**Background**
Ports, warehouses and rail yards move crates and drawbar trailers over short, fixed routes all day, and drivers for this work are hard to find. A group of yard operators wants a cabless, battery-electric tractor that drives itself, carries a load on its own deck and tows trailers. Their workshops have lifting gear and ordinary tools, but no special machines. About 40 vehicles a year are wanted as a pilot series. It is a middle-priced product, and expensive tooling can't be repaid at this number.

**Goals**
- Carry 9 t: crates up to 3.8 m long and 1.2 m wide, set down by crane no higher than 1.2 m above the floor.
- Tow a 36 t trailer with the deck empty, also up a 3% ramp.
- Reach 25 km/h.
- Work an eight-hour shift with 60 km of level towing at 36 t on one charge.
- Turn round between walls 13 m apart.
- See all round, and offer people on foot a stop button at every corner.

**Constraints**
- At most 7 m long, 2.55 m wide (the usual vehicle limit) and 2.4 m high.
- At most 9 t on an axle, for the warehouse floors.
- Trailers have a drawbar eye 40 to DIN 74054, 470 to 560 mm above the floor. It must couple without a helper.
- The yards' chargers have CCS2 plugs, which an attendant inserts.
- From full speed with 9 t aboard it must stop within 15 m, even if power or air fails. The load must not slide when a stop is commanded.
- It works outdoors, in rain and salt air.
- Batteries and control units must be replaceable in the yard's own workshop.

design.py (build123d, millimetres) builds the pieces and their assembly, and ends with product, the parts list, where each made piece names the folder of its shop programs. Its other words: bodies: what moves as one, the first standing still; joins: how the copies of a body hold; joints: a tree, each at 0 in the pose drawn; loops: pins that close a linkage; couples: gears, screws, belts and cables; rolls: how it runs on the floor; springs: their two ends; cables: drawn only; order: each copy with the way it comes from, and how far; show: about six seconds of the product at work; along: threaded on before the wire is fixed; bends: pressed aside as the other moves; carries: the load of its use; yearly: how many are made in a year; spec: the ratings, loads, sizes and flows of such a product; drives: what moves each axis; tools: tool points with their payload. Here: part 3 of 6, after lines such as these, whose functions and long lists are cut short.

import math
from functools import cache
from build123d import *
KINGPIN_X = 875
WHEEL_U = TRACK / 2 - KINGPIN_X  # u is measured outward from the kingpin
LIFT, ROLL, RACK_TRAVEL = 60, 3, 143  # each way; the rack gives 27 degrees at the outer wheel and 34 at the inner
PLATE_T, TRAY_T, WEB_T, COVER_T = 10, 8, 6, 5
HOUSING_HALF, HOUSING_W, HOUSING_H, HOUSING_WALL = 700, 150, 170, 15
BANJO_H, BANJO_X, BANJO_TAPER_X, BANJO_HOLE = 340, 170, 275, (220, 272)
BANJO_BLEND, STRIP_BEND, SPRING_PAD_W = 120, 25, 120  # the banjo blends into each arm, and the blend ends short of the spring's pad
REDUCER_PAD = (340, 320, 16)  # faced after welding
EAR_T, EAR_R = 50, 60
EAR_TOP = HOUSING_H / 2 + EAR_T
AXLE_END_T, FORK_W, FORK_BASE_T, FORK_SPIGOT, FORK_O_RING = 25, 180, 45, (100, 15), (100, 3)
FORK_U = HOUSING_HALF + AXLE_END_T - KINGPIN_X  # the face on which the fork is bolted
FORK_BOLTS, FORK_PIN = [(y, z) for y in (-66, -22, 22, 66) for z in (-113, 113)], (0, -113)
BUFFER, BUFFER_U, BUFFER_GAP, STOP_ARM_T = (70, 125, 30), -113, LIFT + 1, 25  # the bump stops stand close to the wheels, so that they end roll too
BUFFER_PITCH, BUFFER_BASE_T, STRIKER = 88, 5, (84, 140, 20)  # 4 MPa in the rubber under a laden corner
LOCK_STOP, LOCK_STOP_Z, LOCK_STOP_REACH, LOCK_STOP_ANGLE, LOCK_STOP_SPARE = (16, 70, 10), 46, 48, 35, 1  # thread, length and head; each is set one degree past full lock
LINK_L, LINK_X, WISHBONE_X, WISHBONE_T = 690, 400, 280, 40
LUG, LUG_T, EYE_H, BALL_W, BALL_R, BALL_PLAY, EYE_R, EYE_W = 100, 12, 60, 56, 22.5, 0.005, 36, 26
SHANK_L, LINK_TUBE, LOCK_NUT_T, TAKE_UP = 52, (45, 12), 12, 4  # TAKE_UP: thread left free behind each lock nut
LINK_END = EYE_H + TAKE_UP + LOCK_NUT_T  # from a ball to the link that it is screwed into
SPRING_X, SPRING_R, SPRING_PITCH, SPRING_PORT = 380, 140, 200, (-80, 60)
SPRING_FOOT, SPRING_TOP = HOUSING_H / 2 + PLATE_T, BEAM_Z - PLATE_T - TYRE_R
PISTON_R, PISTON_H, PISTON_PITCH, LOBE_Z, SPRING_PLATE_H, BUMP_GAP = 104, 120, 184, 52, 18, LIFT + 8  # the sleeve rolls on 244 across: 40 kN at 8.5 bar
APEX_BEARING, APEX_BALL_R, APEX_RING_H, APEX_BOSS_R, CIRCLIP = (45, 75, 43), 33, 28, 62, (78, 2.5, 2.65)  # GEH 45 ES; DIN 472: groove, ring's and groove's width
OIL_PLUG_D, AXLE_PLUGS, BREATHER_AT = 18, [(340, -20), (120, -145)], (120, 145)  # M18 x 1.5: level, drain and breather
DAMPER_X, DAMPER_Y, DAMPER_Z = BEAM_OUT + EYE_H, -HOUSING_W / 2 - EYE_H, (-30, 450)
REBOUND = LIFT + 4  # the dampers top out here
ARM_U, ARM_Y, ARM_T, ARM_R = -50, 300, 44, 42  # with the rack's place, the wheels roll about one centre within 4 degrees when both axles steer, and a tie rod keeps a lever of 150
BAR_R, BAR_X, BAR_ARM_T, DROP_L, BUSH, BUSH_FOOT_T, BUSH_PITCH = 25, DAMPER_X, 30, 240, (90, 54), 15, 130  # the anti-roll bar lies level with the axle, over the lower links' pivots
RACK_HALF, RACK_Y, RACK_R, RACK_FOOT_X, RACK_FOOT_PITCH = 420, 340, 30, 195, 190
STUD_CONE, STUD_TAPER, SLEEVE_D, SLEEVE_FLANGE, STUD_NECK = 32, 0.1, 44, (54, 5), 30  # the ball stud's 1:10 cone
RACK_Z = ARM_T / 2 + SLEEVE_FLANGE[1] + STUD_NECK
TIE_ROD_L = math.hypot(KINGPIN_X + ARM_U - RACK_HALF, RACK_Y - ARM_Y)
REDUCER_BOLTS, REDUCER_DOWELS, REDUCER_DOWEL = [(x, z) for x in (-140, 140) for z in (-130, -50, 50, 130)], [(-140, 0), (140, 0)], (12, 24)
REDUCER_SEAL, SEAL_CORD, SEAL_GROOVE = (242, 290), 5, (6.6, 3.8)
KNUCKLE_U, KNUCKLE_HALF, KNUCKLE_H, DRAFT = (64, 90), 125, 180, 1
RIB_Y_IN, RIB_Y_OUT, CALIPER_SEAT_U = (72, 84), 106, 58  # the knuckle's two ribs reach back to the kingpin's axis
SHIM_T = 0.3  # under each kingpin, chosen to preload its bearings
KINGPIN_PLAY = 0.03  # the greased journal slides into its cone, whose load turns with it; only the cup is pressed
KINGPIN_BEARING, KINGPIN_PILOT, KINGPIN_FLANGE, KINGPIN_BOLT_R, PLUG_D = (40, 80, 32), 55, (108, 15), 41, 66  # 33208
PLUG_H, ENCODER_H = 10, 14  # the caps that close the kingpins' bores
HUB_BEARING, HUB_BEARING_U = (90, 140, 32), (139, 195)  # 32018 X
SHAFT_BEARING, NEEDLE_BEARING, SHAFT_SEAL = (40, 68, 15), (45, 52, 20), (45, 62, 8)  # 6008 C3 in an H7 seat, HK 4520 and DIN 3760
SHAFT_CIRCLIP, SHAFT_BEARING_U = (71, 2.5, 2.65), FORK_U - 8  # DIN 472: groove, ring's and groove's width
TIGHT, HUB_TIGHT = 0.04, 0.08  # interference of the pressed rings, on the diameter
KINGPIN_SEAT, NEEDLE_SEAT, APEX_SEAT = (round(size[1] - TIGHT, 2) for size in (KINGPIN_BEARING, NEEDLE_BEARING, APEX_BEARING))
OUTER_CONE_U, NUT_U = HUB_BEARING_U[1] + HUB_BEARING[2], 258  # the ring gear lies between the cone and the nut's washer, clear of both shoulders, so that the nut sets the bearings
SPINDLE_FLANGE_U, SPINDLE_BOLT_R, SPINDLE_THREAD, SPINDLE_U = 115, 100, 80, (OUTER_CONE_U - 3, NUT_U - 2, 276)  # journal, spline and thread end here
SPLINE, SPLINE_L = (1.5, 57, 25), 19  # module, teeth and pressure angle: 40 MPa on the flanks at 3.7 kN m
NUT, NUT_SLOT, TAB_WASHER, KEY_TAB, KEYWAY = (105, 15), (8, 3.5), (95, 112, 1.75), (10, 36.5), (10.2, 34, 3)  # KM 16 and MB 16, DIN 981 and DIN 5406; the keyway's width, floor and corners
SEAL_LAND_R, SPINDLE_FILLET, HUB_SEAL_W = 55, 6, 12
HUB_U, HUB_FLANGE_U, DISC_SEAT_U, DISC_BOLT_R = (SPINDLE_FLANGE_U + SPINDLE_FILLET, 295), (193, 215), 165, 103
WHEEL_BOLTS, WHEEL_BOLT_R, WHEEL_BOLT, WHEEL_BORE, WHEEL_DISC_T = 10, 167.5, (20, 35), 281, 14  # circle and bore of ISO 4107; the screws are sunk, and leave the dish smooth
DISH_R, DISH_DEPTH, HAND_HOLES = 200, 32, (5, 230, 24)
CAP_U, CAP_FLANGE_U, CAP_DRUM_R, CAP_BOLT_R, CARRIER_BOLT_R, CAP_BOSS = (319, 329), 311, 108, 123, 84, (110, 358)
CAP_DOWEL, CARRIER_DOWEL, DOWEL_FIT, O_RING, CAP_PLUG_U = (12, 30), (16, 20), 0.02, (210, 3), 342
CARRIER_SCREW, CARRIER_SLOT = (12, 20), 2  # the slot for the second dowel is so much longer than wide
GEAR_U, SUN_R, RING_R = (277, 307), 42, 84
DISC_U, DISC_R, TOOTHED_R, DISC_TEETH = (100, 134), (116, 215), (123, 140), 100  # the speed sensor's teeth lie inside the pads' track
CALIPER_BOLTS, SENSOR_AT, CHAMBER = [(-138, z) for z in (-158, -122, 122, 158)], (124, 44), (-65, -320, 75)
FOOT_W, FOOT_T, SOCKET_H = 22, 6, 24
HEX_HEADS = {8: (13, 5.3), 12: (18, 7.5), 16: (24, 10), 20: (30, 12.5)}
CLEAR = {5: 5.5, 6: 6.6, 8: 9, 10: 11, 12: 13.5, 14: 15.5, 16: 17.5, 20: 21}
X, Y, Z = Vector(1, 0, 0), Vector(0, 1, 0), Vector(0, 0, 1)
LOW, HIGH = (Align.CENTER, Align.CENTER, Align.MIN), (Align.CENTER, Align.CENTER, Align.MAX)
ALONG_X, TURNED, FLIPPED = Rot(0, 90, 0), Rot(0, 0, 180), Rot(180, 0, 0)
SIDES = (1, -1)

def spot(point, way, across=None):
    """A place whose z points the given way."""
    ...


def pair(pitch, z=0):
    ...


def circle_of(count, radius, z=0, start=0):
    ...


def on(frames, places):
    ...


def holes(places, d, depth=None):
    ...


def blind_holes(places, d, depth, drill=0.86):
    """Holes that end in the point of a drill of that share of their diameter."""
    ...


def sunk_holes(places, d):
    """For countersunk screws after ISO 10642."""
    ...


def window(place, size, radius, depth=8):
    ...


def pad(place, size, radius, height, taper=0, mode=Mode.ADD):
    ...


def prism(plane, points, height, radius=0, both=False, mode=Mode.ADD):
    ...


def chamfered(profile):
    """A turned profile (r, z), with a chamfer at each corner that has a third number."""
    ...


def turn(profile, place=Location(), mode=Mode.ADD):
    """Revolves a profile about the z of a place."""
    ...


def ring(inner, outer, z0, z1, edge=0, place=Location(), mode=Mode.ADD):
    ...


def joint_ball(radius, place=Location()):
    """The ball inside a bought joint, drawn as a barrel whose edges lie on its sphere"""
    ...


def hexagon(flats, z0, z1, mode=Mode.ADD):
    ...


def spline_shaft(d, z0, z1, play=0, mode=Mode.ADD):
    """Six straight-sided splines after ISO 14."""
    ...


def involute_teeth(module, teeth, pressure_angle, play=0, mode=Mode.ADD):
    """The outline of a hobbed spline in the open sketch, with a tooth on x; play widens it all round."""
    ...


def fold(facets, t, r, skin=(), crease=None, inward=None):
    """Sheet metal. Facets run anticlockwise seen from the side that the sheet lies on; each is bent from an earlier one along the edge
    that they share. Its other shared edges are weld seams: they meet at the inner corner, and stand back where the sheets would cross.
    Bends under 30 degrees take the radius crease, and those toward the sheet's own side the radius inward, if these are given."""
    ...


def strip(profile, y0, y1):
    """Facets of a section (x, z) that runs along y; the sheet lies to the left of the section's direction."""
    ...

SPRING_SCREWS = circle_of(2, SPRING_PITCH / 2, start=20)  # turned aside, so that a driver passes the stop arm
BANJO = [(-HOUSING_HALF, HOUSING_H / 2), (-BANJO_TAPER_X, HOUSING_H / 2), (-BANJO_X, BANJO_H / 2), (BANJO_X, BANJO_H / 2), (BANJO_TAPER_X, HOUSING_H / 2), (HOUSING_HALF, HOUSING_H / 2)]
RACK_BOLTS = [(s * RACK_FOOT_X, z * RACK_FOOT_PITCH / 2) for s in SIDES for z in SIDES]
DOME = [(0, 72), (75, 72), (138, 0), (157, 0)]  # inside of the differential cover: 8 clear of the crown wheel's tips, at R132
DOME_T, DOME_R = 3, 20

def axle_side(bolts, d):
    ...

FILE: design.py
@cache
def make_axle_face():
    with BuildPart() as part:
        axle_side(REDUCER_BOLTS + REDUCER_DOWELS, 18)  # room for the tap and the reamer that come through the pad
        window(Location(), [size + 10 for size in BANJO_HOLE], 25, 20)
    return part.part


@cache
def make_reducer_pad():
    """The reducer's seat. It is faced, tapped and reamed for the dowels when the housing has been welded."""
    with BuildPart() as part:
        pad(Location(), REDUCER_PAD[:2], 25, REDUCER_PAD[2])
        window(Location(), BANJO_HOLE, 20, 20)
        holes([Pos(*p) for p in REDUCER_BOLTS], 12)
        holes([Pos(*p) for p in REDUCER_DOWELS], REDUCER_DOWEL[0] - DOWEL_FIT)
    return part.part


@cache
def make_axle_back():
    with BuildPart() as part:
        axle_side(RACK_BOLTS, 16)
        holes([Pos(x, -z) for x, z in (*AXLE_PLUGS, BREATHER_AT)], OIL_PLUG_D)
        Hole(DOME[2][0])
    return part.part


@cache
def make_axle_strip():
    half = HOUSING_W / 2 - HOUSING_WALL
    with BuildPart() as part:
        fold(strip(BANJO[::-1], -half, half), PLATE_T, BANJO_BLEND, inward=STRIP_BEND)
    return part.part


@cache
def make_axle_dome():
    shift = DOME_T * math.tan(math.atan2(DOME[1][1], DOME[2][0] - DOME[1][0]) / 2)
    with BuildPart() as part:
        with BuildSketch(Plane.XZ):
            with BuildLine():
                inside = FilletPolyline(*DOME, radius=DOME_R)
                outside = FilletPolyline(*[(r + shift * (0 < k < 3), z + DOME_T) for k, (r, z) in enumerate(DOME)], radius=[DOME_R + DOME_T, DOME_R - DOME_T])
                for end in (0, 1):
                    Line(inside @ end, outside @ end)
            make_face()
        revolve(axis=Axis.Z)
    return part.part


FORK_FACE = spot((FORK_U, 0, 0), -X, Y)
FORK_SCREWS, FORK_PIN_AT = [spot((FORK_U, *p), -X) for p in FORK_BOLTS], spot((FORK_U, *FORK_PIN), -X)
FORK_TOPS = [Pos(0, 0, EAR_TOP), Pos(0, 0, -EAR_TOP) * FLIPPED]
BUFFER_AT, FORK_TAP, BUFFER_TAP, SHAFT_HOLE, O_RING_SEAT = Pos(BUFFER_U, 0, EAR_TOP), 36, 20, 52, 4  # the O-ring's corner seat squeezes the cord by a quarter
SEAL_U = SHAFT_BEARING_U + SHAFT_BEARING[2] + 6  # oil side of the half shaft's seal
BUFFER_SCREWS = circle_of(2, BUFFER_PITCH / 2, start=90)
RIB_END_Y, LOCK_STOP_TAP = (RIB_Y_IN[1] + RIB_Y_OUT) / 2, 42
LOCK_BOSS, LOCK_BOSS_SHIFT = (36, 30), 5  # the boss reaches inward, the way its thread slants
LOCK_STOP_SEATS = [Rot(0, 0, s * LOCK_STOP_ANGLE) * spot((-LOCK_STOP_REACH, s * RIB_END_Y, LOCK_STOP_Z), X, Y) for s in SIDES]  # each faces the end of a knuckle's rib


@cache
def make_axle_end():
    """Flange for the fork. The two are welded on all round, then faced, bored in line and drilled from the reducer's pad."""
    with BuildPart() as part:
        pad(Location(), (FORK_W, 2 * EAR_TOP), 20, -AXLE_END_T)
        Hole(FORK_SPIGOT[0] / 2)
        chamfer(part.edges().filter_by(lambda e: e.is_closed).group_by(Axis.Z)[-1], O_RING_SEAT)
        holes([Pos(*p) for p in FORK_BOLTS], CLEAR[16])
        holes([Pos(*FORK_PIN)], CAP_DOWEL[0])
    return part.part


def fork_casting(stock=0):
    """Base, two ears and the spigot, drafted from the flange's face; stock is left on flange and spigot, and 2 at least on the ears."""
    parting, slope, front = Plane.YZ.offset(FORK_U - stock), math.tan(math.radians(DRAFT)), FORK_U + FORK_BASE_T
    long = EAR_R - FORK_U + stock
    with BuildPart() as part:
        with BuildSketch(parting):
            RectangleRounded(FORK_W, 2 * (EAR_TOP + 2 + slope * long), 20)
        extrude(amount=long + 1, taper=DRAFT)
        with BuildSketch():
            with BuildLine():
                tip = CenterArc((0, 0), EAR_R, -88, 176)
                flank = FilletPolyline(tip @ 1, (front, EAR_R + 4), (front, FORK_W), radius=10)
                mirror(flank, Plane.XZ)
                Polyline((front, FORK_W), (FORK_U - stock, FORK_W), (FORK_U - stock, -FORK_W), (front, -FORK_W))
            make_face()
        extrude(amount=2 * EAR_TOP, both=True, mode=Mode.INTERSECT)
        gap = HOUSING_H / 2
        mouth = [(front, gap + slope * front), (2 * EAR_R, gap + slope * 2 * EAR_R)]
        prism(Plane.XZ, mouth + [(u, -z) for u, z in reversed(mouth)], FORK_W, radius=20, both=True, mode=Mode.SUBTRACT)
        for seat in LOCK_STOP_SEATS:
            with BuildPart():
                pad(spot((front, seat.position.Y - math.copysign(LOCK_BOSS_SHIFT, seat.position.Y), LOCK_STOP_Z), X, Y), LOCK_BOSS, 3, 24, taper=2)
                split(bisect_by=Plane(seat), keep=Keep.BOTTOM)
        fillet(part.edges().filter_by(lambda e: abs(e.center().X - front) < 0.01 and abs(e.center().Z - LOCK_STOP_Z) < 16 and e.length < LOCK_BOSS[0]), 2)
        if stock:
            turn([(0, 0), (FORK_SPIGOT[0] / 2 + stock + 1, 0), (FORK_SPIGOT[0] / 2 + stock, FORK_SPIGOT[1]), (0, FORK_SPIGOT[1])], FORK_FACE * Pos(0, 0, stock))
        else:
            turn([(0, 0), (FORK_SPIGOT[0] / 2 - 0.03, 0), (FORK_SPIGOT[0] / 2 - 0.03, FORK_SPIGOT[1], 1), (0, FORK_SPIGOT[1])], FORK_FACE)
    return part.part


@cache
def make_axle_fork():
    """Carries the kingpins, and the half shaft's bearing and seal; its origin is the knuckle's."""
    seat, groove, end = SHAFT_BEARING[1] / 2, SHAFT_BEARING_U - SHAFT_CIRCLIP[2], FORK_U - FORK_SPIGOT[1]
    shoulder, seal, floor = SHAFT_BEARING_U + SHAFT_BEARING[2], SHAFT_SEAL[1] / 2, SEAL_U + SHAFT_SEAL[2]
    with BuildPart() as part:
        add(fork_casting())
        with Locations(*FORK_TOPS):
            Box(400, 400, 20, align=LOW, mode=Mode.SUBTRACT)
        for top in FORK_TOPS:
            turn([(0, 0), (KINGPIN_SEAT / 2 + 0.5, 0), (KINGPIN_SEAT / 2, -0.5), (KINGPIN_SEAT / 2, -KINGPIN_BEARING[2]), (PLUG_D / 2, -KINGPIN_BEARING[2]), (PLUG_D / 2, -EAR_T - 2), (0, -EAR_T - 2)], top, Mode.SUBTRACT)
        turn([(0, end), (seat + 0.5, end), (seat, end + 0.5), (seat, groove), (SHAFT_CIRCLIP[0] / 2, groove), (SHAFT_CIRCLIP[0] / 2, SHAFT_BEARING_U), (seat, SHAFT_BEARING_U), (seat, shoulder),
              (seal + 1, shoulder), (seal, shoulder + 1), (seal, floor), (SHAFT_HOLE / 2, floor), (SHAFT_HOLE / 2, FORK_U + FORK_BASE_T + 1), (0, FORK_U + FORK_BASE_T + 1)], ALONG_X, Mode.SUBTRACT)
        blind_holes(FORK_SCREWS, 16, FORK_TAP, 0.875)
        blind_holes([FORK_PIN_AT], CAP_DOWEL[0], DOWEL_DEPTH, 1)
        blind_holes(on([BUFFER_AT], BUFFER_SCREWS), 10, BUFFER_TAP)
        blind_holes(LOCK_STOP_SEATS, LOCK_STOP[0], LOCK_STOP_TAP, 0.875)
    return part.part


@cache
def make_buffer():
    """Rubber, bonded on a steel base."""
    with BuildPart() as part:
        pad(Location(), BUFFER[:2], 10, BUFFER[2])
        chamfer(part.edges().group_by(Axis.Z)[-1], 2)
        with Locations(*on([Pos(0, 0, BUFFER[2])], BUFFER_SCREWS)):
            CounterBoreHole(CLEAR[10] / 2, 9, BUFFER[2] - BUFFER_BASE_T)
    return part.part


@cache
def make_lock_stop():
    """The origin lies on its domed head."""
    d, length, head = LOCK_STOP
    with BuildPart() as part:
        hexagon(HEX_HEADS[d][0], -head, 0)
        with Locations((0, 0, -2.5 * d)):
            Sphere(2.5 * d, mode=Mode.INTERSECT)
        turn([(0, -head), (d / 2, -head), (d / 2, -head - length, 1), (0, -head - length)])
    return part.part


@cache
def make_shaft_seal():
    with BuildPart() as part:
        ring(SHAFT_SEAL[0] / 2 - 0.3, SHAFT_SEAL[1] / 2 + 0.1, 0, SHAFT_SEAL[2], 0.5)
    return part.part


@cache
def make_reducer_seal():
    """An O-ring, as it lies in the groove of the reducer's flange."""
    with BuildPart() as part:
        with BuildSketch(mode=Mode.PRIVATE) as groove:
            RectangleRounded(*REDUCER_SEAL, 30)
        with BuildSketch(Plane.XZ.shift_origin((REDUCER_SEAL[0] / 2, 0, 0))):
            Polygon(*cord_section(SEAL_CORD), align=None)
        sweep(path=groove.sketch.wire())
    return part.part


@cache
def make_spring_pad():
    with BuildPart() as part:
        pad(Location(), (2 * PISTON_R + 12, SPRING_PAD_W), 30, PLATE_T)
        holes(pair(PISTON_PITCH), CLEAR[12])
    return part.part


# ================================================================ links and springs
THREAD_IN = EYE_H + SHANK_L - LINK_END
TAP_DEPTH = THREAD_IN + 19
LEG_WAYS = [Vector(s * WISHBONE_X, LINK_L).normalized() for s in SIDES]  # each rod end points at the apex, so that nothing bends its shank
WISHBONE_ENDS = [spot(X * s * WISHBONE_X - way * LINK_END, way, Z) for s, way in zip(SIDES, LEG_WAYS)]
APEX_SHOULDER_D, APEX_TAP = 68, 35
TOOLING_HOLES, TOOLING_D = [(-150, -140), (150, -140), (0, -595)], 8.5
APEX_SHOULDER_Z = EYE_H - APEX_BEARING[2] / 2
APEX_PIN = [(0, 0), (HOUSING_W / 2, 0, 1), (HOUSING_W / 2, 20, 2), (40, 20), (27, APEX_SHOULDER_Z), (APEX_BEARING[0] / 2 - 0.015, APEX_SHOULDER_Z),
            (APEX_BEARING[0] / 2 - 0.015, APEX_SHOULDER_Z + APEX_BEARING[2] - 0.5, 1.5), (0, APEX_SHOULDER_Z + APEX_BEARING[2] - 0.5)]


@cache
def make_wishbone():
    """The two upper links as one V; the origin lies on its hinge."""
    leg = [tuple((WISHBONE_ENDS[0] * Pos(0, side, back)).position)[:2] for side, back in ((30, 0), (-30, 0), (-30, -75))]
    with BuildPart() as part:
        with BuildSketch():
            with BuildLine():
                tip = CenterArc((0, -LINK_L), APEX_BOSS_R, -20, -140)
                Polyline(tip @ 0, *leg, *[(-x, y) for x, y in reversed(leg)], tip @ 1)
            make_face()
        extrude(amount=WISHBONE_T / 2, both=True)
        prism(Plane.XY, [(0, -565), (185, -170), (-185, -170)], WISHBONE_T, radius=25, both=True, mode=Mode.SUBTRACT)
        top, ring_top, seat = WISHBONE_T / 2, APEX_RING_H / 2, APEX_SEAT / 2
        turn([(0, -top), (APEX_SHOULDER_D / 2, -top), (APEX_SHOULDER_D / 2, -ring_top), (seat, -ring_top), (seat, ring_top), (CIRCLIP[0] / 2, ring_top), (CIRCLIP[0] / 2, ring_top + CIRCLIP[2]),
              (seat, ring_top + CIRCLIP[2]), (seat, top - 0.5), (seat + 0.5, top), (0, top)], Pos(0, -LINK_L, 0), Mode.SUBTRACT)
        blind_holes(WISHBONE_ENDS, 24, TAP_DEPTH)
        holes([Pos(*p, top) for p in TOOLING_HOLES], TOOLING_D)
    return part.part


@cache
def make_apex_pin():
    """Welded on top of the axle housing; it takes the wishbone's thrust and the side force."""
    with BuildPart() as part:
        turn(APEX_PIN)
        blind_holes([Pos(0, 0, APEX_PIN[-1][1])], 16, APEX_TAP)
    return part.part


@cache
def make_apex_bearing_outer():
    with BuildPart() as part:
        ring(0, APEX_BEARING[1] / 2, -APEX_RING_H / 2, APEX_RING_H / 2, 0.6)
        Sphere(APEX_BALL_R + BALL_PLAY, mode=Mode.SUBTRACT)
    return part.part


@cache
def make_apex_bearing_inner():
    with BuildPart() as part:
        joint_ball(APEX_BALL_R)
        Cylinder(2 * APEX_BALL_R, APEX_BEARING[2], mode=Mode.INTERSECT)
        Hole(APEX_BEARING[0] / 2)
    return part.part


@cache
def make_circlip(groove, thick, _):
    with BuildPart() as part:
        ring(groove / 2 - 6, groove / 2 - 0.02, 0, thick)
        with Locations((groove / 2, 0, 0)):
            Box(20, 16, 10, mode=Mode.SUBTRACT)
    return part.part


def link_tube(length):
    """Thick tube, tapped M24: right-hand at the top, left-hand at the bottom, so that turning it sets the link's length."""
    ring(LINK_TUBE[0] / 2 - LINK_TUBE[1], LINK_TUBE[0] / 2, -length / 2, length / 2)
    holes([Pos(0, 0, s * length / 2) for s in SIDES], 24, LINK_TAP)


LINK_TAP = THREAD_IN + TAKE_UP + 5
LOWER_LINK_TUBE, DROP_LINK_TUBE, TIE_ROD_TUBE = (round(length - 2 * LINK_END) for length in (LINK_L, DROP_L, TIE_ROD_L))


@cache
def make_lower_link():
    with BuildPart() as part:
        link_tube(LOWER_LINK_TUBE)
    return part.part


@cache
def make_tie_rod():
    with BuildPart() as part:
        link_tube(TIE_ROD_TUBE)
    return part.part


@cache
def make_drop_link():
    with BuildPart() as part:
        link_tube(DROP_LINK_TUBE)
    return part.part


BAR_ARM = Vector(0, -DAMPER_Y - LINK_L, -DROP_L)  # from the bar to the drop link's lower eye
BAR_ARM_EYE = Pos(BAR_ARM.length, 0, -BALL_W / 2)
BUSH_BOLTS = [spot((BUSH_FOOT_T - EYE_H, s * BUSH_PITCH / 2, 0), X) for s in SIDES]


@cache
def make_roll_bar():
    """One half, with its splined arm; the origin lies in its bush. The bar's twist is drawn as a turn between its halves"""
    with BuildPart() as part:
        ring(0, BAR_R, 0.05 - BAR_X, BUSH[1] / 2 + 3, 1)
        with BuildSketch(Plane.XY.offset(-BALL_W / 2)):
            with BuildLine():
                hub, tip = CenterArc((0, 0), 45, 90, 180), CenterArc((BAR_ARM.length, 0), 28, -90, 180)
                Line(hub @ 1, tip @ 0)
                Line(tip @ 1, hub @ 0)
            make_face()
        extrude(amount=-BAR_ARM_T)
        holes([BAR_ARM_EYE], 20, BAR_ARM_T)
    return part.part


@cache
def make_bush_block():
    with BuildPart() as part:
        ring(0, BUSH[0] / 2, -BUSH[1] / 2, BUSH[1] / 2, 2)
        with Locations((-EYE_H, 0, 0)):
            Box(EYE_H, BUSH[0] - 10, BUSH[1] - 4, align=(Align.MIN, Align.CENTER, Align.CENTER))
            Box(BUSH_FOOT_T, BUSH_PITCH + 40, BUSH[1] - 4, align=(Align.MIN, Align.CENTER, Align.CENTER))
        Hole(BAR_R + 0.05)
        holes(BUSH_BOLTS, CLEAR[16], BUSH_FOOT_T)
    return part.part


def ball_eye():
    Cylinder(EYE_R, EYE_W)
    ring(0, 18, EYE_R - 12, EYE_H, place=ALONG_X)


def link_shank():
    turn([(0, EYE_H), (12, EYE_H), (12, EYE_H + SHANK_L, 1.5), (0, EYE_H + SHANK_L)], ALONG_X)


@cache
def make_rod_end():
    with BuildPart() as part:
        ball_eye()
        link_shank()
        Sphere(BALL_R + BALL_PLAY, mode=Mode.SUBTRACT)
    return part.part


@cache
def make_ball():
    with BuildPart() as part:
        joint_ball(BALL_R)
        ring(0, 15, -BALL_W / 2, BALL_W / 2, 0.5)
        Hole(10.03)
    return part.part


DAMPER_ROD = 255
TOP_OUT = DAMPER_Z[1] - DAMPER_Z[0] - DAMPER_ROD + REBOUND + 1


@cache
def make_damper_tube():
    with BuildPart() as part:
        ball_eye()
        turn([(0, EYE_H), (28, EYE_H, 4), (28, 330), (10.05, 330), (10.05, TOP_OUT), (24, TOP_OUT), (24, 120), (0, 120)], ALONG_X)
        Sphere(BALL_R + BALL_PLAY, mode=Mode.SUBTRACT)
    return part.part


@cache
def make_damper_rod():
    with BuildPart() as part:
        ball_eye()
        turn([(0, EYE_H), (33, EYE_H, 4), (33, 230), (31, 230), (31, 72), (10, 72), (10, DAMPER_ROD), (23.9, DAMPER_ROD), (23.9, DAMPER_ROD + 20), (0, DAMPER_ROD + 20)], ALONG_X)
        Sphere(BALL_R + BALL_PLAY, mode=Mode.SUBTRACT)
    return part.part


SPRING_ROOM = SPRING_TOP - SPRING_PLATE_H - SPRING_FOOT


@cache
def make_spring_base():
    """Piston, with the bump stop."""
    with BuildPart() as part:
        turn([(0, 0), (PISTON_R, 0, 2), (PISTON_R, PISTON_H + 8, 8), (50, PISTON_H + 8), (42, SPRING_ROOM - BUMP_GAP, 6), (0, SPRING_ROOM - BUMP_GAP)])
        holes(pair(PISTON_PITCH), 12, 20)
    return part.part


@cache
def make_spring_plate():
    """Bead plate, with the air port and the plug of its height sensor."""
    with BuildPart() as part:
        ring(0, 118, -SPRING_PLATE_H, 0, 2)
        holes(SPRING_SCREWS, 12, 16)
        with Locations(*[(SPRING_PORT[0], s * SPRING_PORT[1]) for s in SIDES]):
            Cylinder(9, PLATE_T, align=LOW)
    return part.part


@cache
def make_bellows():
    """The sleeve: it rolls down the piston in a lobe. Lobe and shoulder are drawn as cones"""
    lobe, bead = (SPRING_R - PISTON_R) / 2, SPRING_R - 28

    def face(wall):
        fold_points = [(PISTON_R + lobe - (lobe - wall) * math.cos(a), LOBE_Z + lobe - (lobe - wall) * math.sin(a)) for a in map(math.radians, (0, 60, 120, 180))]
        return [(PISTON_R + wall, PISTON_H), *fold_points, (SPRING_R - wall, SPRING_ROOM - 35), (bead - 2 * wall, SPRING_ROOM)]

    with BuildPart() as part:
        turn(face(0) + face(5)[::-1])
    return part.part


# ================================================================ steering
BALL_SOCKET_L, RACK_OVERRUN = 40, 7  # the knuckles meet their stop screws before a ball's socket meets the rack's housing
RACK_BODY, RACK_MOTOR_Z = RACK_HALF - BALL_SOCKET_L - RACK_TRAVEL - RACK_OVERRUN, -135
RACK_SOCKETS = [(x, -85, 15) for x in (-130, -85, -40)]


def steer_of(travel):
    """The right knuckle's angle when the rack has moved so far to the right."""
    u = RACK_HALF + travel - KINGPIN_X
    arm, reach = math.hypot(ARM_U, ARM_Y), math.hypot(u, RACK_Y)
    return math.degrees(math.atan2(RACK_Y, u) - math.acos((arm ** 2 + reach ** 2 - TIE_ROD_L ** 2) / (2 * arm * reach)) - math.atan2(ARM_Y, ARM_U))


OUTER_LOCK, INNER_LOCK = (math.ceil(10 * abs(steer_of(s * RACK_TRAVEL))) / 10 for s in SIDES)


def lock_stop_height(lock):
    """How far a lock stop stands out of its seat."""
    return round(LOCK_STOP_REACH + RIB_END_Y * math.tan(math.radians(LOCK_STOP_ANGLE - lock - LOCK_STOP_SPARE)), 1)


@cache
def make_rack_housing():
    back = HOUSING_W / 2 - RACK_Y
    with BuildPart() as part:
        ring(0, 48, -RACK_BODY, RACK_BODY, 4, ALONG_X)
        pad(spot((-25, 0, RACK_MOTOR_Z / 2 - 12), X, Y), (150, 120 - RACK_MOTOR_Z), 40, 130)  # pinion and its two planetary stages
        ring(0, 70, -265, -20, 6, Pos(0, 0, RACK_MOTOR_Z) * ALONG_X)  # motor with holding brake
        pad(Pos(-85, -70, RACK_SOCKETS[0][2]), (130, 70), 10, -110)  # driver
        for x in (-RACK_FOOT_X, RACK_FOOT_X):
            prism(Plane.YZ.offset(x), [(0, 42), (back, 68 - RACK_Z), (back, -68 - RACK_Z), (0, -42)], 35, both=True)
            pad(spot((x, back, -RACK_Z), Y, X), (70, RACK_FOOT_PITCH + 44), 8, 20)
        with Locations(*RACK_SOCKETS):
            Cylinder(12, SOCKET_H, align=LOW)
        holes([spot((x, back, z - RACK_Z), Y) for x, z in RACK_BOLTS], CLEAR[16], 22)
        with BuildSketch(Plane.YZ):
            rack_section(0.05)
        extrude(amount=RACK_BODY, both=True, mode=Mode.SUBTRACT)
    return part.part


def rack_section(play=0):
    Circle(RACK_R + play)
    Rectangle(3 * RACK_R, 2 * (RACK_R - 4 + play), mode=Mode.INTERSECT)


@cache
def make_rack():
    """With the sockets of its two axial ball joints."""
    with BuildPart() as part:
        with BuildSketch(Plane.YZ):
            rack_section()
        extrude(amount=RACK_HALF - BALL_SOCKET_L, both=True)
        for s in SIDES:
            socket_at = spot((s * RACK_HALF, 0, 0), s * X)
            ring(0, 34, -BALL_SOCKET_L, 9, 2, socket_at)
            with Locations(socket_at):
                Sphere(BALL_R + BALL_PLAY, mode=Mode.SUBTRACT)
    return part.part


@cache
def make_axial_stud():
    with BuildPart() as part:
        joint_ball(BALL_R, ALONG_X)
        turn([(0, 0), (12, 0), (12, 30), (16, 44), (16, EYE_H), (0, EYE_H)], ALONG_X)
        link_shank()
    return part.part


@cache
def make_tie_rod_end():
    with BuildPart() as part:
        ring(0, EYE_R, -13, 30, 3)
        ring(0, 18, EYE_R - 12, EYE_H, place=ALONG_X, mode=Mode.ADD)
        link_shank()
        Sphere(BALL_R + BALL_PLAY, mode=Mode.SUBTRACT)
        ring(0, 18.5, -20, -12, mode=Mode.SUBTRACT)
    return part.part


SLEEVE_L, SLEEVE_TIGHT = ARM_T - 1, 0.06
CONE_L = SLEEVE_L + SLEEVE_FLANGE[1]
STUD_END = STUD_CONE - STUD_TAPER * CONE_L
SLEEVE = [(STUD_CONE / 2, SLEEVE_FLANGE[1]), (SLEEVE_FLANGE[0] / 2, SLEEVE_FLANGE[1], 0.5), (SLEEVE_FLANGE[0] / 2, 0), ((SLEEVE_D + SLEEVE_TIGHT) / 2, 0),
          ((SLEEVE_D + SLEEVE_TIGHT) / 2, -SLEEVE_L, 1), (STUD_END / 2, -SLEEVE_L)]


@cache
def make_ball_stud():
    cone = CONE_L - 3
    small = (STUD_CONE - STUD_TAPER * cone) / 2
    with BuildPart() as part:
        joint_ball(BALL_R)
        turn([(0, 0), (14, 0), (14, -20), (STUD_CONE / 2, -STUD_NECK), (small, -STUD_NECK - cone), (12, -STUD_NECK - cone), (12, -STUD_NECK - CONE_L - 30, 1), (0, -STUD_NECK - CONE_L - 30)])
    return part.part


@cache
def make_taper_sleeve():
    """Pressed into the steering arm from above, so that one knuckle serves both sides."""
    with BuildPart() as part:
        turn(SLEEVE)
    return part.part


@cache
def make_stud_nut():
    with BuildPart() as part:
        turn([(0, 0), (27, 0), (27, 4), (18, 9), (0, 9)])
        hexagon(36, 4, 24)
        Hole(12)
    return part.part


KINGPIN_SCREWS, JACKING_HOLES = circle_of(4, KINGPIN_BOLT_R, start=45), circle_of(2, KINGPIN_BOLT_R, start=90)  # two M12 screws in the jacking threads draw the pin
SPINDLE_SCREWS = circle_of(8, SPINDLE_BOLT_R, start=22.5)
KNUCKLE_LUGS = [Pos(0, 0, KNUCKLE_H), Pos(0, 0, -KNUCKLE_H) * FLIPPED]
KNUCKLE_BORE, KNUCKLE_PAD, KNUCKLE_PARTING, EAR_GAP, SPOT_FACE, SENSOR_SPOT, SPINDLE_TAP = 90, 230, KNUCKLE_U[1] - 2, 3, 58, 26, 32
CALIPER_EAR = (-RIB_Y_OUT - 10, -162, 102, 179)  # y from and to, z from and to
SENSOR_U, WEB_EDGE_Y, LUG_FLAT_U = KNUCKLE_U[0] + 2, 150, -56  # each lug ends in a flat, for its riser and the vise

def knuckle_casting(stock=0):
    """A ribbed web between two kingpin lugs, with the steering arm and the caliper's ears, drafted from the parting; stock is left on the faces that are milled."""
    back, slope, parting = KNUCKLE_U[0], math.tan(math.radians(DRAFT)), Plane.YZ.offset(KNUCKLE_PARTING)
    lug_r, arm_long, (y0, y1, z0, z1) = EAR_R + 2, KNUCKLE_PARTING - ARM_U + ARM_R, CALIPER_EAR
    outer = RIB_Y_OUT + slope * KNUCKLE_PARTING
    with BuildPart() as part:
        lean = math.degrees(math.acos(lug_r / RIB_Y_OUT))
        with BuildSketch():
            with BuildLine():
                tip = CenterArc((0, 0), lug_r, 90 + lean, 180 - 2 * lean)
                Polyline(tip @ 0, (0, RIB_Y_OUT), (KNUCKLE_PARTING, outer), (KNUCKLE_PARTING, -outer), (0, -RIB_Y_OUT), tip @ 1)
            make_face()
        extrude(amount=KNUCKLE_H + 10, both=True)
        high = [(KNUCKLE_PARTING, KNUCKLE_H + stock + slope * (KNUCKLE_PARTING - LUG_FLAT_U)), (LUG_FLAT_U, KNUCKLE_H + stock)]
        prism(Plane.XZ, high + [(u, -z) for u, z in reversed(high)], outer + 1, both=True, mode=Mode.INTERSECT)
        mouth = [(0, EAR_TOP + EAR_GAP + slope * back), (-2 * lug_r, EAR_TOP + EAR_GAP + slope * (back + 2 * lug_r))]
        prism(Plane.XZ, mouth + [(u, -z) for u, z in reversed(mouth)], outer + 1, radius=20, both=True, mode=Mode.SUBTRACT)
        with BuildPart(mode=Mode.SUBTRACT) as pocket:  # room for the fork and the constant-velocity joint
            side = [(back, RIB_Y_IN[0] - 7), (-40, 2 * RIB_Y_IN[1] - RIB_Y_IN[0])]
            with BuildSketch() as plan:
                Polygon(*side, *[(u, -y) for u, y in reversed(side)], align=None)
                fillet(plan.vertices().group_by(Axis.X)[-1], 24)
            extrude(amount=KNUCKLE_H, both=True)
            high = [(back, EAR_TOP + EAR_GAP), (-40, EAR_TOP + EAR_GAP + slope * (back + 40))]
            prism(Plane.XZ, high + [(u, -z) for u, z in reversed(high)], outer, both=True, mode=Mode.INTERSECT)
            fillet(pocket.edges().filter_by(lambda e: abs(e.center().Z) > EAR_TOP and e.center().X > -39), 5)
        with BuildSketch(parting):
            half = [(RIB_Y_OUT, 150), (WEB_EDGE_Y, 100)]
            Polygon(*half, *[(y, -z) for y, z in reversed(half)], (-KNUCKLE_HALF, -150), (-KNUCKLE_HALF, 150), align=None)
        extrude(amount=back - KNUCKLE_PARTING, taper=DRAFT)
        with BuildSketch(parting):
            with Locations(*[((y1 - RIB_Y_IN[1]) / 2, s * (z0 + z1) / 2) for s in SIDES]):
                RectangleRounded(-y1 - RIB_Y_IN[1], z1 - z0, 16)
        extrude(amount=CALIPER_SEAT_U - (stock or 3) - KNUCKLE_PARTING, taper=DRAFT)
        with BuildPart():  # steering arm
            with BuildSketch():
                with BuildLine():
                    boss = CenterArc((ARM_U, ARM_Y), ARM_R, 30, 175)
                    Polyline(boss @ 1, (0, RIB_Y_IN[1] + 6), (KNUCKLE_PARTING, RIB_Y_IN[1] + 6), (KNUCKLE_PARTING, WEB_EDGE_Y - 4), boss @ 0)
                make_face()
            extrude(amount=ARM_T, both=True)
            high = [(KNUCKLE_PARTING, ARM_T / 2 + 2 + slope * arm_long), (KNUCKLE_PARTING - arm_long, ARM_T / 2 + 2)]
            prism(Plane.XZ, high + [(u, -z) for u, z in reversed(high)], 2 * ARM_Y, both=True, mode=Mode.INTERSECT)
        fillet(part.edges().filter_by(lambda e: ARM_T / 2 < abs(e.center().Z) < ARM_T and abs(e.center().Y - RIB_Y_OUT - 0.5) < 0.5 and e.length > 50), 6)
        fillet(part.edges().filter_by(lambda e: abs(abs(e.center().Y) - RIB_Y_OUT - 1) < 0.5 and CALIPER_SEAT_U - 4 < e.center().X < back + 1), 4)
        turn([(0, KNUCKLE_PARTING), (KNUCKLE_PAD / 2, KNUCKLE_PARTING), (KNUCKLE_PAD / 2 - (2 + stock) / 10, KNUCKLE_U[1] + stock), (0, KNUCKLE_U[1] + stock)], ALONG_X)
    return part.part


@cache
def make_knuckle():
    """Its origin is where the kingpin axis meets the wheel's; turned over, it serves the other side."""
    spindle_face, (y0, y1, z0, z1) = Pos(KNUCKLE_U[1], 0, 0) * ALONG_X, CALIPER_EAR
    with BuildPart() as part:
        add(knuckle_casting())
        with Locations(*KNUCKLE_LUGS):
            Box(400, 400, 20, align=LOW, mode=Mode.SUBTRACT)
        with Locations(Pos(ARM_U, ARM_Y, ARM_T / 2), Pos(ARM_U, ARM_Y, -ARM_T / 2) * FLIPPED):
            Cylinder(SPOT_FACE / 2, 20, align=LOW, mode=Mode.SUBTRACT)
        with Locations((CALIPER_SEAT_U, y0, 0)):
            Box(20, 80, 2 * z1 + 10, align=(Align.MAX, Align.MAX, Align.CENTER), mode=Mode.SUBTRACT)
        with Locations(spot((SENSOR_U, *SENSOR_AT), -X)):
            Cylinder(SENSOR_SPOT / 2, 10, align=LOW, mode=Mode.SUBTRACT)
        holes([Pos(ARM_U, ARM_Y, 0)], SLEEVE_D, ARM_T)
        holes(KNUCKLE_LUGS, KINGPIN_PILOT, 50)
        holes(on(KNUCKLE_LUGS, KINGPIN_SCREWS), 12, 50)
        holes([spindle_face], KNUCKLE_BORE, 40)
        blind_holes(on([spindle_face], SPINDLE_SCREWS), 12, SPINDLE_TAP)
        holes([spot((KNUCKLE_U[1], *SENSOR_AT), X)], 12, 30)
        holes([spot((KNUCKLE_U[1], *p), X) for p in CALIPER_BOLTS], 20, 35)
    return part.part


KINGPIN_L, KINGPIN_R = KNUCKLE_H - EAR_TOP, (KINGPIN_BEARING[0] - KINGPIN_PLAY) / 2
KINGPIN = [(0, KINGPIN_FLANGE[1]), (KINGPIN_FLANGE[0] / 2, KINGPIN_FLANGE[1], 1), (KINGPIN_FLANGE[0] / 2, 0, 1), (KINGPIN_PILOT / 2 - 0.02, 0), (KINGPIN_PILOT / 2 - 0.02, -KINGPIN_L, 1),
           (KINGPIN_R, -KINGPIN_L), (KINGPIN_R, -KINGPIN_L - KINGPIN_BEARING[2], 1), (0, -KINGPIN_L - KINGPIN_BEARING[2])]


@cache
def make_kingpin():
    with BuildPart() as part:
        turn(KINGPIN)
        holes(KINGPIN_SCREWS, CLEAR[12])
        holes(JACKING_HOLES, 12)
    return part.part


@cache
def make_kingpin_shim():
    with BuildPart() as part:
        ring(KINGPIN_PILOT / 2 + 0.5, KINGPIN_FLANGE[0] / 2, 0, SHIM_T)
        holes(KINGPIN_SCREWS + JACKING_HOLES, CLEAR[12])
    return part.part


@cache
def make_cover_ring():
    """Clamped on the cone's back; its rim runs on the cup and keeps the grease in."""
    bore, rim = KINGPIN_BEARING[0] / 2 + 0.1, KINGPIN_BEARING[1] / 2 - 2
    with BuildPart() as part:
        turn([(bore, 0), (bore, -SHIM_T), (rim, -SHIM_T), (rim, 2.95), (rim - SHIM_T, 2.95), (rim - SHIM_T, 0)])
    return part.part


def taper_cone(size):
    """Cone and rollers of a tapered roller bearing; its back face is at z = 0."""
    bore, outer, width = size[0] / 2, size[1] / 2, size[2]
    turn([(bore, 0, 0.5), (bore + 9, 0), (bore + 9, 3), (outer - 4, 3), (outer - 10, width - 3), (bore + 6, width - 3), (bore + 6, width), (bore, width, 0.5)])


def taper_cup(size):
    outer, width, race = size[1] / 2, size[2], size[1] / 2 + 0.01  # set with next to no play
    turn([(race - 4, 3), (outer, 3, 0.5), (outer, width, 0.5), (race - 10, width), (race - 10, width - 3)])


@cache
def make_kingpin_cone():
    with BuildPart() as part:
        taper_cone(KINGPIN_BEARING)
    return part.part


@cache
def make_kingpin_cup():
    with BuildPart() as part:
        taper_cup(KINGPIN_BEARING)
    return part.part


def sealing_cap(height):
    with BuildPart() as part:
        ring(0, PLUG_D / 2 + 0.15, 0, height, 1)
    return part.part


@cache
def make_sealing_plug():
    return sealing_cap(PLUG_H)


@cache
def make_steering_encoder():
    """A taller cap, whose sensor lies close under the kingpin's magnet."""
    return sealing_cap(ENCODER_H)


@cache
def make_encoder_magnet():
    with BuildPart() as part:
        ring(0, 5, 0, 3, 0.2)
    return part.part


# ================================================================ wheel end, along z from the kingpin
JOURNAL_R, SEAT_R, HUB_ROOM_R, BARREL_R = HUB_BEARING[0] / 2 - 0.015, (HUB_BEARING[1] - HUB_TIGHT) / 2, 105, WHEEL_BORE / 2 - 0.2
SPINDLE_PILOT_U, RELIEF = KNUCKLE_U[1] - 10, (77, 4)  # the relief behind the M80 x 2 thread
NEEDLE_U = SPINDLE_PILOT_U + SHAFT_SEAL[2] + 1
SPLINE_U, SPLINE_ROOT, SPLINE_TIP = SPINDLE_U[1] - SPLINE_L, *(SPLINE[0] * (SPLINE[1] / 2 + k) for k in (-1.25, 1))
RUN_OUT_R, KEYWAY_U = SPLINE_ROOT - 0.375, SPINDLE_U[1] + 0.5  # the hob runs out between the spline and the journal
SPINDLE = [(SHAFT_SEAL[1] / 2, SPINDLE_PILOT_U, 1), (KNUCKLE_BORE / 2 - 0.02, SPINDLE_PILOT_U, 1), (KNUCKLE_BORE / 2 - 0.02, KNUCKLE_U[1]), (113, KNUCKLE_U[1], 1), (113, SPINDLE_FLANGE_U, 1),
           (SEAL_LAND_R, SPINDLE_FLANGE_U), (SEAL_LAND_R, HUB_U[0] + HUB_SEAL_W), (SEAL_LAND_R - 2.5, HUB_BEARING_U[0]), (JOURNAL_R, HUB_BEARING_U[0]), (JOURNAL_R, SPINDLE_U[0], 0.7),
           (RUN_OUT_R, SPINDLE_U[0]), (RUN_OUT_R, SPLINE_U), (SPLINE_TIP, SPLINE_U), (SPLINE_TIP, SPINDLE_U[1]), (RELIEF[0] / 2, SPINDLE_U[1]),
           (RELIEF[0] / 2, SPINDLE_U[1] + RELIEF[1]), (SPINDLE_THREAD / 2, SPINDLE_U[1] + RELIEF[1]), (SPINDLE_THREAD / 2, SPINDLE_U[2], 1.5),
           (25, SPINDLE_U[2], 1), (25, NEEDLE_U + NEEDLE_BEARING[2]), (NEEDLE_SEAT / 2, NEEDLE_U + NEEDLE_BEARING[2]), (NEEDLE_SEAT / 2, NEEDLE_U, 0.5), (SHAFT_SEAL[1] / 2, NEEDLE_U)]
HUB = [(SEAT_R, HUB_U[0], 1), (85, HUB_U[0], 1), (85, DISC_SEAT_U), (120, DISC_SEAT_U, 1), (120, HUB_FLANGE_U[0]), (190, HUB_FLANGE_U[0], 1), (190, HUB_FLANGE_U[1], 1), (BARREL_R, HUB_FLANGE_U[1]),
       (BARREL_R, HUB_U[1], 1), (HUB_ROOM_R, HUB_U[1], O_RING_SEAT), (HUB_ROOM_R, OUTER_CONE_U), (SEAT_R, OUTER_CONE_U, 1), (SEAT_R, HUB_BEARING_U[1]), (SEAT_R - 8, HUB_BEARING_U[1]),
       (SEAT_R - 8, HUB_BEARING_U[0] + HUB_BEARING[2]), (SEAT_R, HUB_BEARING_U[0] + HUB_BEARING[2])]
CAP_POCKET_R = CAP_BOSS[0] / 2 - 12
HUB_CAP = [(0, CAP_BOSS[1] - 6), (CAP_POCKET_R, CAP_BOSS[1] - 6, 2), (CAP_POCKET_R, CAP_U[0]), (HUB_ROOM_R - 5, CAP_U[0]), (HUB_ROOM_R - 5, HUB_U[1] - 7), (HUB_ROOM_R - 0.05, HUB_U[1] - 7, 1), (HUB_ROOM_R - 0.05, HUB_U[1]),
           (BARREL_R - 1, HUB_U[1], 1), (BARREL_R - 1, CAP_FLANGE_U, 3), (CAP_DRUM_R, CAP_FLANGE_U), (CAP_DRUM_R, CAP_U[1], 4), (CAP_BOSS[0] / 2, CAP_U[1]), (CAP_BOSS[0] / 2, CAP_BOSS[1], 4), (0, CAP_BOSS[1])]
WHEEL_SCREWS, DISC_SCREWS = circle_of(WHEEL_BOLTS, WHEEL_BOLT_R), circle_of(12, DISC_BOLT_R)
CAP_SCREWS, CARRIER_HOLES = circle_of(8, CAP_BOLT_R, start=22.5), circle_of(8, CARRIER_BOLT_R)
CAP_DOWELS = circle_of(4, CAP_BOLT_R)  # these take the drive's torque
CARRIER_DOWELS, CARRIER_SCREWS = CARRIER_HOLES[::4], CARRIER_HOLES[1:4] + CARRIER_HOLES[5:]  # the screws grip the rated torque on degreased faces; the dowels locate, and take the rest of a peak
CAP_PLUG_AT = spot((CAP_BOSS[0] / 2, 0, CAP_PLUG_U), X)
DISC_WEB_T, CAP_TAP, DISC_TAP, DOWEL_DEPTH = 15, 26, 28, 15


@cache
def make_spindle():
    with BuildPart() as part:
        turn(SPINDLE)
        fillet(part.edges().filter_by(lambda e: e.geom_type == GeomType.CIRCLE and abs(e.radius - SEAL_LAND_R) + abs(e.arc_center.Z - SPINDLE_FLANGE_U) < 0.01), SPINDLE_FILLET)
        with BuildSketch(Plane.XY.offset(SPLINE_U)):  # the ring gear's torque goes into this spline
            Circle(JOURNAL_R)
            involute_teeth(*SPLINE, mode=Mode.SUBTRACT)
        extrude(amount=SPLINE_L, mode=Mode.SUBTRACT)
        pad(Pos(KEYWAY[1] + 10, 0, SPINDLE_U[2]), (20, KEYWAY[0]), KEYWAY[2], KEYWAY_U - SPINDLE_U[2], mode=Mode.SUBTRACT)
        holes(SPINDLE_SCREWS, CLEAR[12], SPINDLE_U[0])
    return part.part


@cache
def make_hub():
    with BuildPart() as part:
        turn(HUB)
        holes(WHEEL_SCREWS, WHEEL_BOLT[0], HUB_U[1])
        blind_holes(on([Pos(0, 0, HUB_U[1])], CAP_SCREWS), 10, CAP_TAP)
        blind_holes(on([Pos(0, 0, HUB_U[1])], CAP_DOWELS), CAP_DOWEL[0], DOWEL_DEPTH, 1)
        blind_holes(on([Pos(0, 0, DISC_SEAT_U) * FLIPPED], DISC_SCREWS), 14, DISC_TAP)
    return part.part


@cache
def make_hub_cap():
    with BuildPart() as part:
        turn(HUB_CAP)
        sunk_holes(on([Pos(0, 0, CAP_FLANGE_U)], CAP_SCREWS), 10)
        sunk_holes(on([Pos(0, 0, CAP_U[1])], CARRIER_SCREWS), CARRIER_SCREW[0])
        holes(CAP_DOWELS, CAP_DOWEL[0], CAP_BOSS[1])
        holes(CARRIER_DOWELS, CARRIER_DOWEL[0] - DOWEL_FIT, CAP_BOSS[1])
        holes([CAP_PLUG_AT], OIL_PLUG_D, 16)
    return part.part


@cache
def make_hub_cone():
    with BuildPart() as part:
        taper_cone(HUB_BEARING)
    return part.part


@cache
def make_hub_cup():
    with BuildPart() as part:
        taper_cup(HUB_BEARING)
    return part.part


@cache
def make_hub_seal():
    with BuildPart() as part:
        ring(SEAL_LAND_R - 0.3, HUB_BEARING[1] / 2, HUB_U[0], HUB_U[0] + HUB_SEAL_W, 0.5)
    return part.part


def cord_section(cord):
    """An O-ring's cord as an octagon of the same width and area"""
    return chamfered([(x * cord / 2, y * cord / 2, cord / 3) for x, y in ((1, 1), (-1, 1), (-1, -1), (1, -1))])


@cache
def make_o_ring(bore, cord):
    with BuildPart() as part:
        turn([((bore + cord) / 2 + r, z) for r, z in cord_section(cord)])
    return part.part


@cache
def make_oil_plug():
    with BuildPart() as part:
        turn([(0, -1), (OIL_PLUG_D / 2, -1), (OIL_PLUG_D / 2, -11, 1), (0, -11)])
        hexagon(8, -6, -1, Mode.SUBTRACT)
    return part.part


@cache
def make_breather():
    with BuildPart() as part:
        turn([(0, 22), (12, 22, 3), (12, 12), (7, 12), (7, 0), (OIL_PLUG_D / 2, 0), (OIL_PLUG_D / 2, -12, 1), (0, -12)])
        hexagon(22, 0, 7)
    return part.part


@cache
def make_spindle_nut():
    with BuildPart() as part:
        ring(SPINDLE_THREAD / 2, NUT[0] / 2, 0, NUT[1], 1.5)
        with PolarLocations(NUT[0] / 2, 4):
            Box(2 * NUT_SLOT[1], NUT_SLOT[0], 3 * NUT[1], mode=Mode.SUBTRACT)
    return part.part


@cache
def make_tab_washer():
    """Its key lies in the spindle's keyway, and one of its tabs is bent up into a slot of the nut."""
    rim, tips, thick = TAB_WASHER[0] / 2, TAB_WASHER[1] / 2, TAB_WASHER[2]
    floor, wide = NUT[0] / 2 - NUT_SLOT[1] + 0.2, NUT_SLOT[0] - 0.2
    with BuildPart() as part:
        ring(SPINDLE_THREAD / 2 + 0.1, rim, 0, thick)
        with Locations((KEY_TAB[1], 0, 0)):
            Box(floor + thick - KEY_TAB[1], wide, thick, align=(Align.MIN, Align.CENTER, Align.MIN))
            Box(5, KEY_TAB[0], thick, align=(Align.MIN, Align.CENTER, Align.MIN))
        with Locations(*circle_of(19, tips)[1:]):
            Box(tips - rim + 1, wide, thick, align=(Align.MAX, Align.CENTER, Align.MIN))
        with Locations((floor, 0, 0)):
            Box(thick, wide, tips - floor, align=(Align.MIN, Align.CENTER, Align.MIN))
    return part.part


@cache
def make_needle_bearing():
    with BuildPart() as part:
        ring(NEEDLE_BEARING[0] / 2 + 0.02, NEEDLE_BEARING[1] / 2, 0, NEEDLE_BEARING[2], 0.5)
    return part.part


@cache
def make_shaft_bearing_outer():
    with BuildPart() as part:
        turn([(29, 0), (34, 0, 0.5), (34, 15, 0.5), (29, 15), (29, 11), (31, 11), (31, 4), (29, 4)])
    return part.part


@cache
def make_shaft_bearing_inner():
    with BuildPart() as part:
        turn([(20, 0, 0.5), (25, 0), (25, 4.03), (30.97, 4.03), (30.97, 10.97), (25, 10.97), (25, 15), (20, 15, 0.5)])
    return part.part


@cache
def make_ring_gear():
    with BuildPart() as part:
        turn([(0, OUTER_CONE_U), (54, OUTER_CONE_U), (54, OUTER_CONE_U + 4), (99, OUTER_CONE_U + 4, 2), (99, GEAR_U[1] - 2, 1), (RING_R, GEAR_U[1] - 2), (RING_R, NUT_U), (0, NUT_U)])
        ring(0, JOURNAL_R + 0.5, OUTER_CONE_U, SPLINE_U - 1, mode=Mode.SUBTRACT)
        with BuildSketch(Plane.XY.offset(OUTER_CONE_U)):
            involute_teeth(*SPLINE, play=0.02)
        extrude(amount=NUT_U - OUTER_CONE_U, mode=Mode.SUBTRACT)
    return part.part


@cache
def make_sun_gear():
    with BuildPart() as part:
        ring(0, SUN_R, *GEAR_U, 1)
        spline_shaft(NEEDLE_BEARING[0], *GEAR_U, 0.03, Mode.SUBTRACT)
    return part.part


@cache
def make_planet_carrier():
    """Its four planets are drawn on it, at their pitch circles"""
    with BuildPart() as part:
        ring(20, HUB_ROOM_R - 6, GEAR_U[1] + 1, CAP_U[0], 1)
        with PolarLocations((SUN_R + RING_R) / 2, 4):
            with Locations((0, 0, GEAR_U[0])):
                Cylinder((RING_R - SUN_R) / 2 - 0.3, GEAR_U[1] - GEAR_U[0] - 1, align=LOW)
                Cylinder(11, CAP_U[0] - GEAR_U[0], align=LOW)
        holes(on([Pos(0, 0, CAP_U[0])], CARRIER_SCREWS), CARRIER_SCREW[0], 12)
        with BuildSketch(Plane.XY.offset(CAP_U[0])):  # it slides on to the cap's dowels: one's hole is round, the other's a radial slot
            with Locations(CARRIER_DOWELS[0]):
                Circle(CARRIER_DOWEL[0] / 2 + DOWEL_FIT)
            with Locations(CARRIER_DOWELS[1]):
                SlotCenterToCenter(CARRIER_SLOT, CARRIER_DOWEL[0] + 2 * DOWEL_FIT)
        extrude(amount=-12, mode=Mode.SUBTRACT)
    return part.part


CV_R, BELL_R, BOOT_U, SIDE_GEAR_X = 44, 58, (-6, -96), (14, 58)


@cache
def make_stub_shaft():
    """Bell of the constant-velocity joint, with the shaft to the sun gear; its balls aren't drawn"""
    with BuildPart() as part:
        turn([(0, -20), (BELL_R, -20, 3), (BELL_R, 35), (34, 62), (34, SPINDLE_PILOT_U - 0.4), (NEEDLE_BEARING[0] / 2, SPINDLE_PILOT_U - 0.4), (NEEDLE_BEARING[0] / 2, GEAR_U[0]), (0, GEAR_U[0])])
        spline_shaft(NEEDLE_BEARING[0], *GEAR_U)
        Sphere(CV_R + 0.05, mode=Mode.SUBTRACT)
    return part.part


@cache
def make_half_shaft():
    land, journal, shoulder = SHAFT_SEAL[0] / 2, SHAFT_BEARING[0] / 2, SHAFT_BEARING_U + SHAFT_BEARING[2]
    with BuildPart() as part:
        joint_ball(CV_R)
        turn([(0, 0), (17, 0), (17, BOOT_U[1] - 2), (land, BOOT_U[1] - 12), (land, shoulder + 4), (land - 1, shoulder), (journal + 0.005, shoulder), (journal + 0.005, SHAFT_BEARING_U - 2),
              (journal - 0.1, SHAFT_BEARING_U - 5), (journal - 0.1, SIDE_GEAR_X[1] - KINGPIN_X), (0, SIDE_GEAR_X[1] - KINGPIN_X)])
        spline_shaft(SHAFT_BEARING[0], SIDE_GEAR_X[0] - KINGPIN_X, SIDE_GEAR_X[1] - KINGPIN_X)
    return part.part


@cache
def make_joint_boot():
    """Clipped on the bell and on the half shaft, it keeps the joint's grease in."""
    folds = [(BELL_R + 0.05, BOOT_U[0]), (BELL_R + 0.05, -22), (48, -31), (54, -40), (38, -49), (44, -58), (28, -67), (33, -76), (17, -85), (17, BOOT_U[1])]
    with BuildPart() as part:
        turn(folds + [(r + 3, u) for r, u in reversed(folds)])
    return part.part


@cache
def make_brake_disc():
    inner, outer = DISC_R
    with BuildPart() as part:
        turn([(inner, DISC_U[0]), (outer, DISC_U[0], 1), (outer, DISC_U[1], 1), (inner + 12, DISC_U[1]), (inner + 12, DISC_SEAT_U, 3), (85.1, DISC_SEAT_U), (85.1, DISC_SEAT_U - DISC_WEB_T), (inner, DISC_SEAT_U - DISC_WEB_T)])
        holes(DISC_SCREWS, CLEAR[14], HUB_U[1])
        with Locations(*circle_of(DISC_TEETH, sum(TOOTHED_R) / 2, DISC_U[0])):
            Box(TOOTHED_R[1] - TOOTHED_R[0], 4, 6, mode=Mode.SUBTRACT)
    return part.part


CALIPER_LUG_T = 22


@cache
def make_caliper():
    """Sliding caliper with its pads and a radial spring-brake chamber, in the knuckle's frame."""
    u, y, r = CHAMBER
    with BuildPart() as part:
        ring(142, 246, -10, DISC_U[1] + 40, 8, ALONG_X)
        prism(Plane.YZ, [(-KNUCKLE_HALF - 6, -100), (-KNUCKLE_HALF - 6, 100), (-260, 100), (-260, -100)], 300, both=True, mode=Mode.INTERSECT)
        ring(0, DISC_R[1] + 3, DISC_U[0] - 0.5, DISC_U[1] + 0.5, place=ALONG_X, mode=Mode.SUBTRACT)
        half = [(-KNUCKLE_HALF - 6, 96), (CALIPER_EAR[0] - 2, 106), (CALIPER_EAR[0] - 2, 178), (-160, 178), (-200, 100)]
        prism(Plane.YZ.offset(CALIPER_SEAT_U), half + [(y, -z) for y, z in reversed(half)], -CALIPER_LUG_T)
        pad(Pos(u / 2 - 15, -205, -45), (-u + 50, 70), 15, 90)
        turn([(0, 0), (r, 0, 12), (r, 60), (r + 5, 60), (r + 5, 75), (r, 75), (r, 175, 16), (0, 175)], spot((u, -225, 0), -Y))
        ring(0, 10, -r - 16, r + 16, place=Pos(u, y, 0))  # the upper port is used
        holes([spot((CALIPER_SEAT_U, *p), X) for p in CALIPER_BOLTS], CLEAR[20], CALIPER_LUG_T)
    return part.part


@cache
def make_speed_sensor():
    with BuildPart() as part:
        Cylinder(6, DISC_U[0] - 1 - SENSOR_U, align=HIGH)
        hexagon(17, 0, 14)
    return part.part


RIM_R, RIM_HALF, FLANGE_R = 285.75, 114.3, 298.5  # 22.5 x 9.00
DISC_FACE_U = HUB_FLANGE_U[1] + WHEEL_DISC_T


@cache
def make_wheel():
    """Its disc is dished inward from the hub's flange, as deep as the caliper allows."""
    face, back, well = DISC_FACE_U - WHEEL_U, HUB_FLANGE_U[1] - WHEEL_U, 255
    outside = [(FLANGE_R, -RIM_HALF - 14), (FLANGE_R, -RIM_HALF), (RIM_R, -RIM_HALF), (RIM_R, -RIM_HALF + 40), (well + 7, -RIM_HALF + 62), (well + 7, 30), (RIM_R, RIM_HALF - 36),
               (RIM_R, RIM_HALF), (FLANGE_R, RIM_HALF), (FLANGE_R, RIM_HALF + 22, 3)]
    inside = [(RIM_R, RIM_HALF + 22), (RIM_R - 7, RIM_HALF), (RIM_R - 7, RIM_HALF - 34), (well, 32), (well, face - DISH_DEPTH), (DISH_R, face), (WHEEL_BORE / 2, face), (WHEEL_BORE / 2, back, 1),
              (DISH_R - 4, back), (well, back - DISH_DEPTH - 2), (well, -RIM_HALF + 60), (RIM_R - 7, -RIM_HALF + 38), (RIM_R - 7, -RIM_HALF - 4)]
    with BuildPart() as part:
        turn([(p[0], p[1] + WHEEL_U, *p[2:]) for p in outside + inside])
        sunk_holes(on([Pos(0, 0, DISC_FACE_U)], WHEEL_SCREWS), WHEEL_BOLT[0])
        holes(circle_of(*HAND_HOLES[:2], start=18), HAND_HOLES[2], DISC_FACE_U + 1)
    return part.part
